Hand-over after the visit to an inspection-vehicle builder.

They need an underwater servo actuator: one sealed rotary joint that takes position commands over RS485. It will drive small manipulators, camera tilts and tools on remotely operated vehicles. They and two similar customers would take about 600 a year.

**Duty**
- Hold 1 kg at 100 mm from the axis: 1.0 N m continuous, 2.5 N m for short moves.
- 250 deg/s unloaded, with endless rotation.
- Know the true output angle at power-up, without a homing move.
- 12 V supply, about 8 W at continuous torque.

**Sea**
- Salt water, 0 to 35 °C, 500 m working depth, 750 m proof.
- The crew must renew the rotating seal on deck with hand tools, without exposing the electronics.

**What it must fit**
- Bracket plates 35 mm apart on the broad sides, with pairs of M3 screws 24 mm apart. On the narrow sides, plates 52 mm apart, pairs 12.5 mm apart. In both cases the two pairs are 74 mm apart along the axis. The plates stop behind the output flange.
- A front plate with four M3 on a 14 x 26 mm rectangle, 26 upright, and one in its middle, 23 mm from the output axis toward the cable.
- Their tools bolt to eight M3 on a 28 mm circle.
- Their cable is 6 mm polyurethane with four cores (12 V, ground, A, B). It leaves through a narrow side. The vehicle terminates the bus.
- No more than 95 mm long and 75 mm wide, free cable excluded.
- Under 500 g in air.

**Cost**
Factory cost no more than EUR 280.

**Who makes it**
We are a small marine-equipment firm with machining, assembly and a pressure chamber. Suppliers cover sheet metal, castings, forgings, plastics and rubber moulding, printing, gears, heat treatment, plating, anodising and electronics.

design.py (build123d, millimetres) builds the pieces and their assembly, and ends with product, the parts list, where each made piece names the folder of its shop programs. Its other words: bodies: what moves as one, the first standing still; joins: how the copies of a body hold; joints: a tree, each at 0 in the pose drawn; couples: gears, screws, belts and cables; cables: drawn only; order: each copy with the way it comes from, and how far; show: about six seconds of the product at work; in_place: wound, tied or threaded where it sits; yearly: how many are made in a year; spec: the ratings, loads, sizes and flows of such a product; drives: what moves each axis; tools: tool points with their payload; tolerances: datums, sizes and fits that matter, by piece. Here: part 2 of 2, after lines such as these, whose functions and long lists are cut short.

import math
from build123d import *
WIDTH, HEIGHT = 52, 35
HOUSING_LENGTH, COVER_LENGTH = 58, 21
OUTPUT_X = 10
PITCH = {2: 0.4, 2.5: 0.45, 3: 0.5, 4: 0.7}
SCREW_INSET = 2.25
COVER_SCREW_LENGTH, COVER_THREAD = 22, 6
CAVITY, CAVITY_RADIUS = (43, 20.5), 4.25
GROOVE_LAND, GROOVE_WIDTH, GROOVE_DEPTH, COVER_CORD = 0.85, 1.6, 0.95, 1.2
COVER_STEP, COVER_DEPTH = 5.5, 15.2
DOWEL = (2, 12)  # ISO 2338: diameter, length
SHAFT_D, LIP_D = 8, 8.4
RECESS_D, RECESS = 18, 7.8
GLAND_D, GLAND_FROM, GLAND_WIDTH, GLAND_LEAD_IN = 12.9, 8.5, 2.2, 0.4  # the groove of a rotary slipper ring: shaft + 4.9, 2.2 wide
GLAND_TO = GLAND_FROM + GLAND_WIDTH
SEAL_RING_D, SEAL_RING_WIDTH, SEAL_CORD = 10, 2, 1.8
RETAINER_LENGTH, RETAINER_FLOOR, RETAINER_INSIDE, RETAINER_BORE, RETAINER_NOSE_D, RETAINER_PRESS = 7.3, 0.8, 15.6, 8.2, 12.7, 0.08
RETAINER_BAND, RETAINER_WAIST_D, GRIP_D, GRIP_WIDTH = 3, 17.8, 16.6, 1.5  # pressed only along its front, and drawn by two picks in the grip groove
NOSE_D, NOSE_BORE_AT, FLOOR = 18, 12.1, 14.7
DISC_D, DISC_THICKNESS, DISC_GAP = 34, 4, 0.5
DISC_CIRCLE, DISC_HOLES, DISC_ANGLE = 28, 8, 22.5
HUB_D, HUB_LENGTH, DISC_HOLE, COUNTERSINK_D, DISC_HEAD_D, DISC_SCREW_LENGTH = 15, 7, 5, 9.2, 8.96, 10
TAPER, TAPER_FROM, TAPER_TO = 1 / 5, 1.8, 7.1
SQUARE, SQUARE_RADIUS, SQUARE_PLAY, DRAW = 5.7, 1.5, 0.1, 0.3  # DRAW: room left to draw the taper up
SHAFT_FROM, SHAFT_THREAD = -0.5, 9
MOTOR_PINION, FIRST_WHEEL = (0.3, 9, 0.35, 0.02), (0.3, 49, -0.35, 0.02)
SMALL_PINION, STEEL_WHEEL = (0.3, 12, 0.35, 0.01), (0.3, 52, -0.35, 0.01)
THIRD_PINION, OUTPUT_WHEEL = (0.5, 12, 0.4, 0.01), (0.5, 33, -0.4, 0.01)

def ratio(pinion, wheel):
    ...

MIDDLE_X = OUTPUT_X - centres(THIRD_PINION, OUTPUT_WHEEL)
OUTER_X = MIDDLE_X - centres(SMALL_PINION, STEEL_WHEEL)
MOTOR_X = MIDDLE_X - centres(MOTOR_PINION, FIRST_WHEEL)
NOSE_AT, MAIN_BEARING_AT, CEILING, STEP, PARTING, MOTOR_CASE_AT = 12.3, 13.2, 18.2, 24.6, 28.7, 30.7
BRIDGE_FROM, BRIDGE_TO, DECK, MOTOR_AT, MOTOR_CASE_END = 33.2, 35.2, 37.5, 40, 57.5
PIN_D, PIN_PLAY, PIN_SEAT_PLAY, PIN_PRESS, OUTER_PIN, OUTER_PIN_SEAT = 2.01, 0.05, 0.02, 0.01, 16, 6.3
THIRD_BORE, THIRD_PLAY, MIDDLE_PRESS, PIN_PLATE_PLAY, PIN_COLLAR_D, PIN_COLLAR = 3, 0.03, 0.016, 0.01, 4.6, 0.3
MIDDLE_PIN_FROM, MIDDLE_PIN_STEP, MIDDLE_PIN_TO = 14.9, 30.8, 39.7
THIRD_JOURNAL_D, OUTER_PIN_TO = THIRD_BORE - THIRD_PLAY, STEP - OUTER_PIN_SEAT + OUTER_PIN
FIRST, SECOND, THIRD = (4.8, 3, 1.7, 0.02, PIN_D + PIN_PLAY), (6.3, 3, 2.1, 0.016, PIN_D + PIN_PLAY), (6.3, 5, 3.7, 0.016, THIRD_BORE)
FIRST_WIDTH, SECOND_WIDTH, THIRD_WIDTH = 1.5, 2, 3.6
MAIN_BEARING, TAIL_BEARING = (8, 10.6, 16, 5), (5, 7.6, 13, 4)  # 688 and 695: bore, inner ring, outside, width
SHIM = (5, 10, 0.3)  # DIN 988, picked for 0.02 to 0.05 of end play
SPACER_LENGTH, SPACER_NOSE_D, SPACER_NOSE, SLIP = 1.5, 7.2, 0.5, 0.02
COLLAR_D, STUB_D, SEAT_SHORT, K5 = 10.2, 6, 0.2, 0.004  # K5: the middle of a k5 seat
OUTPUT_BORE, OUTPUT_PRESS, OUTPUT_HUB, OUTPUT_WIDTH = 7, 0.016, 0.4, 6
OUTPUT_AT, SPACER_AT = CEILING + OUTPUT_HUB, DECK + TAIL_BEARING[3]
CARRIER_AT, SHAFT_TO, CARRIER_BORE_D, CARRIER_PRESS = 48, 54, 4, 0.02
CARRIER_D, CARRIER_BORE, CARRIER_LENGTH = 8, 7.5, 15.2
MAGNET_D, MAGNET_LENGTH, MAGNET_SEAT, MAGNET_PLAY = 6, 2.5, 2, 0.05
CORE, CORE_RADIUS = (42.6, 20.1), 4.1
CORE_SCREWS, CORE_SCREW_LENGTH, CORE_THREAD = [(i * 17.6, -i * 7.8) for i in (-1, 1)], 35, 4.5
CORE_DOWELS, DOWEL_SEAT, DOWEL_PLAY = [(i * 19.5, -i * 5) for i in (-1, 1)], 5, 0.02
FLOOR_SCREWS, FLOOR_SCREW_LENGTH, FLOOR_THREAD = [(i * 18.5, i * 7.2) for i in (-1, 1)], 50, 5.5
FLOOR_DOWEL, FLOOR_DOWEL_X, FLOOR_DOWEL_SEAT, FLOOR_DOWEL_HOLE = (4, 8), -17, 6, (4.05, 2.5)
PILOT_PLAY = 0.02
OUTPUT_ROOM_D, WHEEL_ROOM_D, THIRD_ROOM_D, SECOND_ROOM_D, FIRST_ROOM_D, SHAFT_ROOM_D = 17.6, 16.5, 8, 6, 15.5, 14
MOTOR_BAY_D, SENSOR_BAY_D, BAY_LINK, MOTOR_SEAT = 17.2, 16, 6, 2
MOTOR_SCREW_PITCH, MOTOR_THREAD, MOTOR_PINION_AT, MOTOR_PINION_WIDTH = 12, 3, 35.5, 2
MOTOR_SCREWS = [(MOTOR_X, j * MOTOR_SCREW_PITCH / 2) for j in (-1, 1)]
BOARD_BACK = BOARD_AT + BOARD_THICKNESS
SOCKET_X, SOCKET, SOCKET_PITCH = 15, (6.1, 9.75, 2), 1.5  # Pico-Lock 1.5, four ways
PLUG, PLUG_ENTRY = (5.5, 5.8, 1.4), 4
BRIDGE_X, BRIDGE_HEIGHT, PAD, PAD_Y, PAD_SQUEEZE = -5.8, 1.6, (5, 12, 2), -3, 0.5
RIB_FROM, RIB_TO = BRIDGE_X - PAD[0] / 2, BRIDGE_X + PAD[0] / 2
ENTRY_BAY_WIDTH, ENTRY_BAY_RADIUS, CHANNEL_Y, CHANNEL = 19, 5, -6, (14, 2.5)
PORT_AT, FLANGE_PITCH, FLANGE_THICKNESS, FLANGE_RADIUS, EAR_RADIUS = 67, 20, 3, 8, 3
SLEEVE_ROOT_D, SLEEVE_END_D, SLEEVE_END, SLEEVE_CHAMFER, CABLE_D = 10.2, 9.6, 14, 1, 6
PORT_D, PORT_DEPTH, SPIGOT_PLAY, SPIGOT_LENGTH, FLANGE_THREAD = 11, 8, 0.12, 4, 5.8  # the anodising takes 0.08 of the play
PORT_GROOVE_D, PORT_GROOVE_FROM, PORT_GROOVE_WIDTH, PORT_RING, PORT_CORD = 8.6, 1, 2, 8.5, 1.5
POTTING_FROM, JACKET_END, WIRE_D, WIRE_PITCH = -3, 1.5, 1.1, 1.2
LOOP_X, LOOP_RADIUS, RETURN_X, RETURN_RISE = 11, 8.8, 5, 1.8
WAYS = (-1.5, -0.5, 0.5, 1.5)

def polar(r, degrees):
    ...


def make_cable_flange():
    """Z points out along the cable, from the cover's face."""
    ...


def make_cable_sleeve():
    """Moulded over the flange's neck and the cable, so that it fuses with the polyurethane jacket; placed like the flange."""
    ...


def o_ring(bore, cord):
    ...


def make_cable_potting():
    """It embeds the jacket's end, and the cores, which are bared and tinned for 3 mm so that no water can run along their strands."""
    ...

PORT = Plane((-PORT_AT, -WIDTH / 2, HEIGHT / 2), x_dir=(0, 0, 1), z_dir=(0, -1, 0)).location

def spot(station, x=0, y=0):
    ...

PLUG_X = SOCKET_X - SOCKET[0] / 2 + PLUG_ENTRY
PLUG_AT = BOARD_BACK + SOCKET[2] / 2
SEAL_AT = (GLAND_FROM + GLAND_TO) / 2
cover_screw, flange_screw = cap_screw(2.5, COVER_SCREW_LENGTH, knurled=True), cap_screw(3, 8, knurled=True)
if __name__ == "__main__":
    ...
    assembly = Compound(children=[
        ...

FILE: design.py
        PORT * make_cable_flange(),  # Cable flange-1
        PORT * make_cable_sleeve(),  # Cable sleeve-1
        PORT * make_cable_potting(),  # Cable potting-1
        PORT * Location((0, 0, -PORT_GROOVE_FROM - PORT_GROOVE_WIDTH / 2)) * o_ring(PORT_RING, PORT_CORD),  # Flange O-ring-1
        *[PORT * Location((i * FLANGE_PITCH / 2, 0, FLANGE_THICKNESS)) * flange_screw for i in (-1, 1)],  # Flange screw, thread lock
    ])

ALUMINIUM, STAINLESS, GEAR_STEEL, BRASS = "aluminium 6061-T6", "stainless steel 316", "case-hardening steel 16MnCr5", "brass C360"
ANODISED = "#2b2b2d anodised aluminium"
MOTOR = "coreless DC motor 17 x 25, 12 V 6 W, 13500 rpm, 6 mN m, with 9-tooth pinion"
THRUST = {"bought": "thrust ball bearing F5-12M, 5 x 12 x 4, C0 940 N", "material": "bearing steel 100Cr6", "finish": "steel"}
JOINT_RIM = (WHEEL_ROOM_D + CORE[1]) / 4
FRONT, REAR, OUTWARD = [1, 0, 0], [-1, 0, 0], [0, -1, 0]


def made(name, material, finish):
    return {name: {"folder": name.lower().replace(" ", "_"), "material": material, "finish": finish}}


def stainless(standard):
    return {"bought": standard, "material": STAINLESS, "finish": "stainless steel"}


def rubber(name):
    return {"bought": name, "material": "rubber NBR", "finish": "black rubber"}


def hinge(name, x):
    return {"name": name, "type": "hinge", "on": "case", "moves": name, "at": spot(0, x), "axis": FRONT}


def mesh(follows, drive, pinion_teeth, wheel_teeth, between):
    return {"follows": follows, "drive": drive, "ratio": ratio(pinion_teeth, wheel_teeth), "between": between}


def put(way, travel, *copies):
    return {"put": list(copies), "from": way, "travel": travel}


def copies(name, count):
    return [f"{name}-{k + 1}" for k in range(count)]


def compound_gear(name):
    return {"group": f"{name.lower()} gear", "steps": [{"put": [f"{name} pinion-1"]}, put(REAR, 5, f"{name} wheel-1")]}


def core_wire(way, colour):
    """One core of the cable: through the potting and the rib's channel, once round the far bay as a service loop, and into the plug."""
    inward, lane, layer = [0, 1, 0], math.copysign(WIRE_PITCH / 2, way), (WAYS.index(way) + 1) % 2 - 0.5
    bundle = HOUSING_LENGTH + COVER_DEPTH - WIRE_PITCH + layer * WIRE_PITCH
    loop, end_y, end_at = LOOP_RADIUS - lane, (way - 0.5) * WIRE_PITCH, BOARD_BACK + RETURN_RISE
    across, down = loop - end_y, bundle - end_at
    return {"d": WIRE_D, "finish": f"{colour} plastic", "through": [["case", *point] for point in (
        (spot(PORT_AT + layer * WIRE_PITCH, -WIDTH / 2 - JACKET_END, lane), inward),
        (spot(PORT_AT + layer * WIRE_PITCH, -WIDTH / 2 + SPIGOT_LENGTH, lane), inward),
        (spot(bundle, RIB_FROM - 1, CHANNEL_Y + lane), inward),
        (spot(bundle, RIB_TO + 2, CHANNEL_Y + lane), inward),
        (spot(bundle, LOOP_X, -loop), inward),
        (spot(bundle, LOOP_X + loop), [0, 0, 1]),
        (spot(bundle, LOOP_X, loop), OUTWARD),
        (spot(bundle, RETURN_X, loop), OUTWARD),
        (spot(bundle - down / 2, RETURN_X - math.hypot(across, down) / 2, loop - across / 2), [down, 0, -across]),
        (spot(end_at, RETURN_X, end_y), inward),
        (spot(PLUG_AT, PLUG_X - PLUG[0], way * SOCKET_PITCH), inward))]}


def fit(point, position, size="H7", **more):
    return {"at": point, "size": size, "position": position, **more}


def band(d, z, half):
    return {"at": [d / 2, 0, z], "size": [-half, half]}


def place(point, half, **more):
    return {"at": point, "place": half, **more}


def square_flats(across, z):
    return [place([*polar(across / 2, angle), z], 0.02) for angle in range(0, 360, 90)]


def wheel_fit(name, sizes, width, seat_half, bore_half, running):
    """The two bands together are half of the interference; running: the class of the pinion's bore."""
    teeth, seat_d, seat, press, bore = sizes
    return {f"{name} pinion": {"general": "ISO 2768-fH", "features": [band(seat_d + press, -teeth - seat / 2, seat_half), {"at": [0, 0, -teeth / 2], "size": running}]},
            f"{name} wheel": {"general": "ISO 2768-fH", "features": [band(seat_d, -width / 2, bore_half)]}}


product = {
    "name": "Underwater servo actuator, 500 m, RS485",
    "yearly": 600,
    "pieces": {
        **made("Housing", ALUMINIUM, ANODISED),
        **made("Rear cover", ALUMINIUM, ANODISED),
        **made("Output disc", ALUMINIUM, ANODISED),
        **made("Output shaft", STAINLESS, "stainless steel"),
        **made("Seal retainer", "acetal (POM)", "black plastic"),
        **made("Bearing spacer", STAINLESS, "stainless steel"),
        **made("Gear case", ALUMINIUM, "aluminium"),
        **made("Pin plate", ALUMINIUM, "aluminium"),
        **made("Motor case", ALUMINIUM, "aluminium"),
        **made("Core end plate", ALUMINIUM, "aluminium"),
        **made("Middle gear pin", GEAR_STEEL, "steel"),
        **made("First pinion", GEAR_STEEL, "steel"),
        **made("Second pinion", GEAR_STEEL, "steel"),
        **made("Third pinion", GEAR_STEEL, "steel"),
        **made("First wheel", BRASS, "brass"),
        **made("Second wheel", GEAR_STEEL, "steel"),
        **made("Third wheel", GEAR_STEEL, "steel"),
        **made("Output gear", GEAR_STEEL, "steel"),
        **made("Magnet carrier", BRASS, "brass"),
        **made("Cable flange", ALUMINIUM, ANODISED),
        **made("Cable sleeve", "TPU", "black rubber"),
        **made("Control board", "FR4", "green plastic"),
        "Motor": {"bought": MOTOR, "material": "steel", "finish": "zinc steel", "grams": 22, "threads": [
            {"male": False, "d": 2, "pitch": PITCH[2], "from": [0, y, 0], "to": [0, y, -MOTOR_THREAD]} for _, y in MOTOR_SCREWS]},
        "Motor rotor": {"bought": MOTOR, "material": "steel", "finish": "brass", "grams": 4},
        "Shaft bearing inner": {"bought": "BEARING 688"},
        "Shaft bearing outer": {"bought": "BEARING 688"},
        "Tail bearing inner": {"bought": "BEARING 695"},
        "Tail bearing outer": {"bought": "BEARING 695"},
        "Thrust bearing shaft washer": THRUST,
        "Thrust bearing housing washer": THRUST,
        "Shim": {"bought": f"shim ring DIN 988 {SHIM[0]} x {SHIM[1]} x {SHIM[2]}", "material": "spring steel", "finish": "steel"},
        "Outer gear pin": {"bought": f"hardened and ground oversize dowel pin {PIN_D} x {OUTER_PIN}, length js14", "material": "bearing steel 100Cr6", "finish": "steel"},
        "Core dowel": stainless(f"ISO2338 {DOWEL[0]}x{DOWEL[1]}"),
        "Cover dowel": stainless(f"ISO2338 {DOWEL[0]}x{DOWEL[1]}"),
        "Floor dowel": stainless(f"ISO2338 {FLOOR_DOWEL[0]}x{FLOOR_DOWEL[1]}"),
        # Unfilled polyethylene runs on unhardened stainless steel without grooving it
        "Shaft seal": {"bought": f"rotary shaft seal ring {SHAFT_D} x {SEAL_RING_D} x {SEAL_RING_WIDTH}, UHMW-PE, 100 bar", "material": "HDPE", "finish": "white plastic"},
        "Seal energiser": rubber(f"O-ring {SEAL_RING_D} x {SEAL_CORD} NBR 70"),
        "Cover O-ring": rubber("O-ring 40 x 1.2 NBR 70"),
        "Flange O-ring": rubber(f"O-ring {PORT_RING} x {PORT_CORD} NBR 70"),
        "Encoder magnet": {"bought": f"MAGNET {MAGNET_D}x{MAGNET_LENGTH}"},  # magnetised across its diameter
        "Encoder chip": {"bought": "absolute magnetic angle encoder MT6701CT, SO-8, 3.3 V", "finish": "black plastic", "grams": 0.1},
        "Bus socket": {"bought": "Molex Pico-Lock 504050-0491 socket, 4 ways, 3 A", "material": "PA6", "finish": "black plastic", "grams": 0.2},
        "Bus plug": {"bought": "Molex Pico-Lock 504051-0401 latching plug, 4 ways, 3 A", "material": "PA6", "finish": "white plastic", "grams": 0.1},
        "Cable potting": {"bought": "epoxy potting resin", "material": "resin", "finish": "black plastic", "grams": 0.2},
        "Desiccant": {"bought": "desiccant tablet 10 x 2, adhesive backed", "finish": "white plastic", "grams": 0.2},
        "Thermal pad": {"bought": f"silicone thermal pad {PAD[0]} x {PAD[1]} x {PAD[2]}, 6 W/mK, glass-reinforced, adhesive backed", "material": "silicone", "finish": "grey rubber", "grams": 0.3},
        "Cover screw, thread lock": stainless(f"ISO4762 M2.5x{COVER_SCREW_LENGTH}"),
        "Flange screw, thread lock": stainless("ISO4762 M3x8"),
        "Disc screw, thread lock": stainless(f"ISO10642 M4x{DISC_SCREW_LENGTH}"),
        "Gear case screw, thread lock": stainless(f"ISO4762 M2.5x{FLOOR_SCREW_LENGTH}"),
        "Core screw, thread lock": stainless(f"ISO4762 M2x{CORE_SCREW_LENGTH}"),
        "Motor screw, thread lock": stainless("ISO4762 M2x5"),
        "Board screw, thread lock": stainless("ISO4762 M2x5"),
    },
    "bodies": {
        "case": ["Housing-1"],
        "output": ["Output disc-1", "Disc screw, thread lock-1", "Output shaft-1", "Shaft bearing inner-1", "Output gear-1",
                   "Tail bearing inner-1", "Bearing spacer-1", "Shim-1", "Thrust bearing shaft washer-1", "Magnet carrier-1", "Encoder magnet-1"],
        "third gear": ["Third pinion-1", "Third wheel-1"],
        "second gear": ["Second pinion-1", "Second wheel-1"],
        "first gear": ["First pinion-1", "First wheel-1"],
        "rotor": ["Motor rotor-1"],
    },
    "joins": [
        *[[f"{name} wheel-1", f"{name} pinion-1", "press"] for name in ("First", "Second", "Third")],
        *[[copy, "Output shaft-1", "press"] for copy in ("Shaft bearing inner-1", "Output gear-1", "Tail bearing inner-1", "Magnet carrier-1")],
        *[[copy, "Gear case-1", "press"] for copy in ("Middle gear pin-1", "Outer gear pin-1", "Floor dowel-1", *copies("Core dowel", 2))],
        ["Cover dowel-1", "Housing-1", "press"],
        ["Seal retainer-1", "Housing-1", "press"],
        ["Encoder magnet-1", "Magnet carrier-1", "glue"],
        ["Desiccant-1", "Rear cover-1", "glue"],
        ["Thermal pad-1", "Rear cover-1", "glue"],
        ["Cable potting-1", "Cable flange-1", "glue"],
        ["Cable sleeve-1", "Cable flange-1", "overmould"],
        ["Encoder chip-1", "Control board-1", "solder"],
        ["Bus socket-1", "Control board-1", "solder"],
        ["Motor-1", "Control board-1", "solder"],
        ["Bus plug-1", "Bus socket-1", "snap"],
    ],
    "joints": [hinge("output", OUTPUT_X), hinge("third gear", MIDDLE_X), hinge("second gear", OUTER_X), hinge("first gear", MIDDLE_X), hinge("rotor", MOTOR_X)],
    "couples": [
        mesh("third gear", "output", THIRD_PINION, OUTPUT_WHEEL, ["Third pinion-1", "Output gear-1"]),
        mesh("second gear", "third gear", SMALL_PINION, STEEL_WHEEL, ["Second pinion-1", "Third wheel-1"]),
        mesh("first gear", "second gear", SMALL_PINION, STEEL_WHEEL, ["First pinion-1", "Second wheel-1"]),
        mesh("rotor", "first gear", MOTOR_PINION, FIRST_WHEEL, ["Motor rotor-1", "First wheel-1"]),
    ],
    # 281 : 1 at 75%, less 0.11 N m of seal drag at depth: 6 mN m gives 1.15 N m, and the 1.5 A limit 2.55 N m.
    # The speed is the unloaded one, as servos are sold: with 8.4 mN m/A and 6.4 ohm in all, 275 deg/s idling and 195 at the rated torque.
    "drives": [{"joint": "output", "by": ["Motor-1", "Motor rotor-1"], "rated": 1.0, "peak": 2.5, "speed": 250, "brake": False}],
    "tools": [{"on": "Output disc-1", "at": spot(-DISC_GAP - DISC_THICKNESS, OUTPUT_X), "payload_kg": 1}],
    # 12 V rail: from the vehicle's fused switch (its emergency stop) by the red and black cores to the bus socket; 0.65 A rated, 1.5 A at the limit.
    # A MOSFET guards it against reversed leads and lets the energy of a lowered load flow back to the vehicle.
    # 3.3 V rail: regulator on the board, 50 mA, for the controller, encoder chip and RS485 transceiver.
    # Motor: H-bridge on the board (3.6 A), with the motor's two tags soldered in the board; it also brakes by shorting the motor.
    # The controller holds the mean current to the limit; the bridge itself trips at 2.2 A, when the motor is reversed at speed.
    # Encoder chip, and a thermistor facing the motor's end: on the board, read by the controller. Commands: RS485 A and B on the yellow and green cores; the vehicle terminates the bus.
    "cables": [
        # The polyurethane cable runs on for 1 m to the vehicle
        {"d": CABLE_D, "finish": "black rubber", "through": [
            ["case", spot(PORT_AT, -WIDTH / 2 - JACKET_END), OUTWARD],
            ["case", spot(PORT_AT, -WIDTH / 2 - SLEEVE_END), OUTWARD],
            ["case", spot(PORT_AT, -58, 0.8), [0, -1, 0.1]],
            ["case", spot(PORT_AT, -76, 3.8), [0, -1, 0.2]]]},
        *[core_wire(way, colour) for way, colour in zip(WAYS, ("red", "black", "yellow", "green"))],
    ],
    "order": [
        {"put": ["Housing-1"]},
        put(REAR, 10, "Cover dowel-1"),
        {"group": "spindle", "steps": [
            {"put": ["Output shaft-1"]},
            put(REAR, 45, "Shaft bearing inner-1", "Shaft bearing outer-1"),
            put(REAR, 40, "Output gear-1")]},
        compound_gear("First"),
        compound_gear("Second"),
        compound_gear("Third"),
        {"group": "motor deck", "steps": [
            {"put": ["Motor case-1"]},
            put(REAR, 25, "Motor-1", "Motor rotor-1"),
            put(FRONT, 14, *copies("Motor screw, thread lock", 2))]},
        # The core is stacked on the bench with its nose down, greased, closed and run before it goes into the housing
        {"group": "core", "steps": [
            {"put": ["Gear case-1"]},
            put(FRONT, 10, "Floor dowel-1"),
            put(REAR, 16, "Middle gear pin-1", "Outer gear pin-1", *copies("Core dowel", 2)),
            put(REAR, 42, "@spindle"),
            put(REAR, 38, "@third gear"),
            put(REAR, 28, "Pin plate-1"),
            put(REAR, 18, "@second gear"),
            put(REAR, 25, "@first gear"),
            put(REAR, 20, "Tail bearing inner-1", "Tail bearing outer-1"),
            put(REAR, 15, "Bearing spacer-1"),
            put(REAR, 15, "Shim-1"),
            put(REAR, 15, "Thrust bearing shaft washer-1", "Thrust bearing housing washer-1"),
            put(REAR, 10, "Magnet carrier-1"),
            put(REAR, 10, "Encoder magnet-1"),
            put(REAR, 36, "@motor deck"),
            put(REAR, 15, "Core end plate-1"),
            put(REAR, 40, *copies("Core screw, thread lock", 2))]},
        put(REAR, 62, "@core"),
        put(REAR, 58, *copies("Gear case screw, thread lock", 2)),
        {"group": "board", "steps": [{"put": ["Control board-1"]}, put(FRONT, 5, "Encoder chip-1"), put(REAR, 5, "Bus socket-1")]},
        put(REAR, 10, "@board"),
        put(REAR, 10, *copies("Board screw, thread lock", 2)),
        {"group": "cable entry", "steps": [
            {"put": ["Cable flange-1"]},
            {"put": ["Cable potting-1"], "in_place": "poured"},
            put(OUTWARD, 10, "Cable sleeve-1"),
            put([0, 1, 0], 6, "Flange O-ring-1")]},
        # The cores are laid in the rib's channel, and the pad is stuck over them
        {"group": "cover", "steps": [
            {"put": ["Rear cover-1"]},
            put(OUTWARD, 8, "@cable entry"),
            put(OUTWARD, 12, *copies("Flange screw, thread lock", 2)),
            put(FRONT, 18, "Desiccant-1", "Thermal pad-1")]},
        put(REAR, 15, "Cover O-ring-1"),
        # The plug is crimped on the cores and passes the port with them; their 65 mm loop lets it be latched with the cover lying beside the housing
        put(OUTWARD, 6, "Bus plug-1"),
        put(REAR, 18, "@cover"),
        put(REAR, 28, *copies("Cover screw, thread lock", 6)),
        # The seal slides on over the taper, in view, and is changed the same way with the case shut
        {"group": "seal", "steps": [{"put": ["Shaft seal-1"]}, put(FRONT, 4, "Seal energiser-1")]},
        put(FRONT, 14, "@seal"),
        put(FRONT, 12, "Seal retainer-1"),
        put(FRONT, 10, "Output disc-1"),  # taper, square and screw head bedded in sealant, which keeps the sea from between the two metals
        put(FRONT, 12, "Disc screw, thread lock-1"),  # its socket packed with grease against silt
    ],
    "show": [
        {"move": {"output": 90}, "seconds": 1},
        {"move": {"output": -90}, "seconds": 1.5},
        {"move": {"output": 0}, "seconds": 1},
        {"move": {"output": 360}, "seconds": 2.5, "steady": True},
    ],
    "tolerances": {
        "Housing": {"general": "ISO 2768-mK", "datums": [[0, 0, -FLOOR], [OUTPUT_X, NOSE_D / 2, -MAIN_BEARING_AT]], "features": [
            fit([OUTPUT_X, NOSE_D / 2, -MAIN_BEARING_AT], 0.02),
            fit([OUTPUT_X, GLAND_D / 2, -SEAL_AT], 0.03, "H8", ra=0.4),
            fit([OUTPUT_X, RECESS_D / 2, -RECESS / 2], 0.03, "H7"),
            fit([FLOOR_DOWEL_X, 0, FLOOR_DOWEL_HOLE[1] / 2 - FLOOR], 0.04, "H10"),
            place([OUTPUT_X, (GLAND_D + LIP_D) / 4, -GLAND_TO], 0.05, ra=0.8),
            place([0, CAVITY[1] / 2 + GROOVE_LAND + GROOVE_WIDTH / 2, GROOVE_DEPTH - HOUSING_LENGTH], 0.03, ra=0.4)]},
        "Rear cover": {"general": "ISO 2768-mK", "datums": [[OUTPUT_X / 2, HEIGHT / 2 - SCREW_INSET, 0]], "features": [
            place([0, CAVITY[1] / 2 + GROOVE_LAND + GROOVE_WIDTH / 2, 0], 0.02, ra=0.4),
            fit([SPIGOT_LENGTH / 2 - WIDTH / 2, PORT_D / 2, HOUSING_LENGTH - PORT_AT], 0.1, "H8", ra=0.4)]},
        "Cable flange": {"general": "ISO 2768-mK", "features": [
            {"at": [(PORT_D - SPIGOT_PLAY) / 2, 0, -PORT_GROOVE_FROM / 2], "size": "h8"},
            {"at": [PORT_GROOVE_D / 2, 0, -PORT_GROOVE_FROM - PORT_GROOVE_WIDTH / 2], "size": "h9", "ra": 0.8}]},
        "Seal retainer": {"general": "ISO 2768-mK", "features": [band(RECESS_D + RETAINER_PRESS, RETAINER_LENGTH - RETAINER_BAND / 2, 0.015)]},
        "Gear case": {"general": "ISO 2768-mK", "datums": [[OUTER_X, JOINT_RIM, FLOOR - PARTING], [OUTPUT_X, MAIN_BEARING[2] / 2, -MAIN_BEARING[3] / 4]], "features": [
            fit([OUTPUT_X, MAIN_BEARING[2] / 2, -MAIN_BEARING[3] / 4], 0.02, "H6", ra=0.8),
            fit([OUTPUT_X, (NOSE_D - PILOT_PLAY) / 2, (FLOOR - NOSE_AT) / 2], 0.03, "h7"),
            fit([FLOOR_DOWEL_X, 0, -FLOOR_DOWEL_SEAT / 2], 0.04, "JS6"),
            fit([MIDDLE_X, 0, (FLOOR - CEILING) / 2], 0.02, "JS6"),
            fit([OUTER_X, 0, FLOOR - STEP + OUTER_PIN_SEAT / 2], 0.02, "JS6"),
            *[fit([x, y, FLOOR - PARTING + DOWEL_SEAT / 2], 0.02, "JS6") for x, y in CORE_DOWELS]]},
        "Pin plate": {"general": "ISO 2768-mK", "datums": [[OUTER_X, JOINT_RIM, 0]], "features": [
            place([OUTER_X, JOINT_RIM, PARTING - MOTOR_CASE_AT], 0.02),
            *[fit([x, y, (PARTING - MOTOR_CASE_AT) / 2], 0.02) for x, y in [(MIDDLE_X, 0), *CORE_DOWELS]]]},
        "Motor case": {"general": "ISO 2768-mK", "datums": [[OUTER_X, JOINT_RIM, 0], [OUTPUT_X, TAIL_BEARING[2] / 2, MOTOR_CASE_AT - MOTOR_AT]], "features": [
            fit([OUTPUT_X, TAIL_BEARING[2] / 2, MOTOR_CASE_AT - MOTOR_AT], 0.02, ra=0.8),
            fit([MOTOR_X, 0, MOTOR_CASE_AT - MOTOR_AT + MOTOR_SEAT / 2], 0.03),
            fit([MIDDLE_X, 0, MOTOR_CASE_AT - (DECK + MOTOR_AT) / 2], 0.02),
            fit([OUTER_X, 0, MOTOR_CASE_AT - (BRIDGE_FROM + OUTER_PIN_TO) / 2], 0.02),
            *[fit([x, y, -DOWEL_SEAT / 2], 0.02) for x, y in CORE_DOWELS]]},
        "Middle gear pin": {"general": "ISO 2768-fH", "features": [
            band(THIRD_BORE + MIDDLE_PRESS, (CEILING - MIDDLE_PIN_FROM) / 2, 0.002), band(THIRD_JOURNAL_D, CEILING - STEP, 0.002), band(PIN_D, CEILING - BRIDGE_TO, 0.002)]},
        **wheel_fit("First", FIRST, FIRST_WIDTH, 0.002, 0.003, "JS9"),
        **wheel_fit("Second", SECOND, SECOND_WIDTH, 0.002, 0.002, "JS9"),
        **wheel_fit("Third", THIRD, THIRD_WIDTH, 0.002, 0.002, "H7"),
        # Both tapers are made to gauges, within 0.1 along the axis
        "Output disc": {"general": "ISO 2768-fH", "features": square_flats(SQUARE, -DISC_GAP - (SHAFT_FROM + TAPER_FROM) / 2)},
        "Output shaft": {"general": "ISO 2768-fH", "features": [
            *square_flats(SQUARE - SQUARE_PLAY, (SHAFT_FROM - TAPER_FROM) / 2),
            {**band(SHAFT_D, SHAFT_FROM - SEAL_AT, 0.005), "ra": 0.2},
            band(MAIN_BEARING[0] + K5, SHAFT_FROM - FLOOR, 0.003),
            band(OUTPUT_BORE + OUTPUT_PRESS, SHAFT_FROM - OUTPUT_AT - OUTPUT_WIDTH / 2, 0.002),
            band(TAIL_BEARING[0] + K5, SHAFT_FROM - MOTOR_AT, 0.003),
            band(CARRIER_BORE_D + CARRIER_PRESS, SHAFT_FROM - (CARRIER_AT + SHAFT_TO) / 2, 0.002)]},
        "Output gear": {"general": "ISO 2768-fH", "features": [band(OUTPUT_BORE, -OUTPUT_WIDTH / 2, 0.002)]},
        "Bearing spacer": {"general": "ISO 2768-fH", "features": [{"at": [0, 0, -SPACER_LENGTH / 2], "size": "H7"}]},
        "Magnet carrier": {"general": "ISO 2768-mK", "features": [band(CARRIER_BORE_D, -CARRIER_BORE / 2, 0.003)]},
    },
    "spec": {
        "size": [HOUSING_LENGTH + COVER_LENGTH + DISC_GAP + DISC_THICKNESS, None, HEIGHT],
        "grams": 370,
        "volts": 12, "watts": 8, "ip": 68, "depth_m": 500, "use": "vehicle, wet, salt water", "celsius": [0, 35],
        "mates": [["Output disc-1", f"PCD {DISC_CIRCLE}"]],
        "loads": [{"joint": "output", "newton_metres": 2.5}, {"on": "Output disc-1", "newtons": 380, "way": REAR}],
    },
}
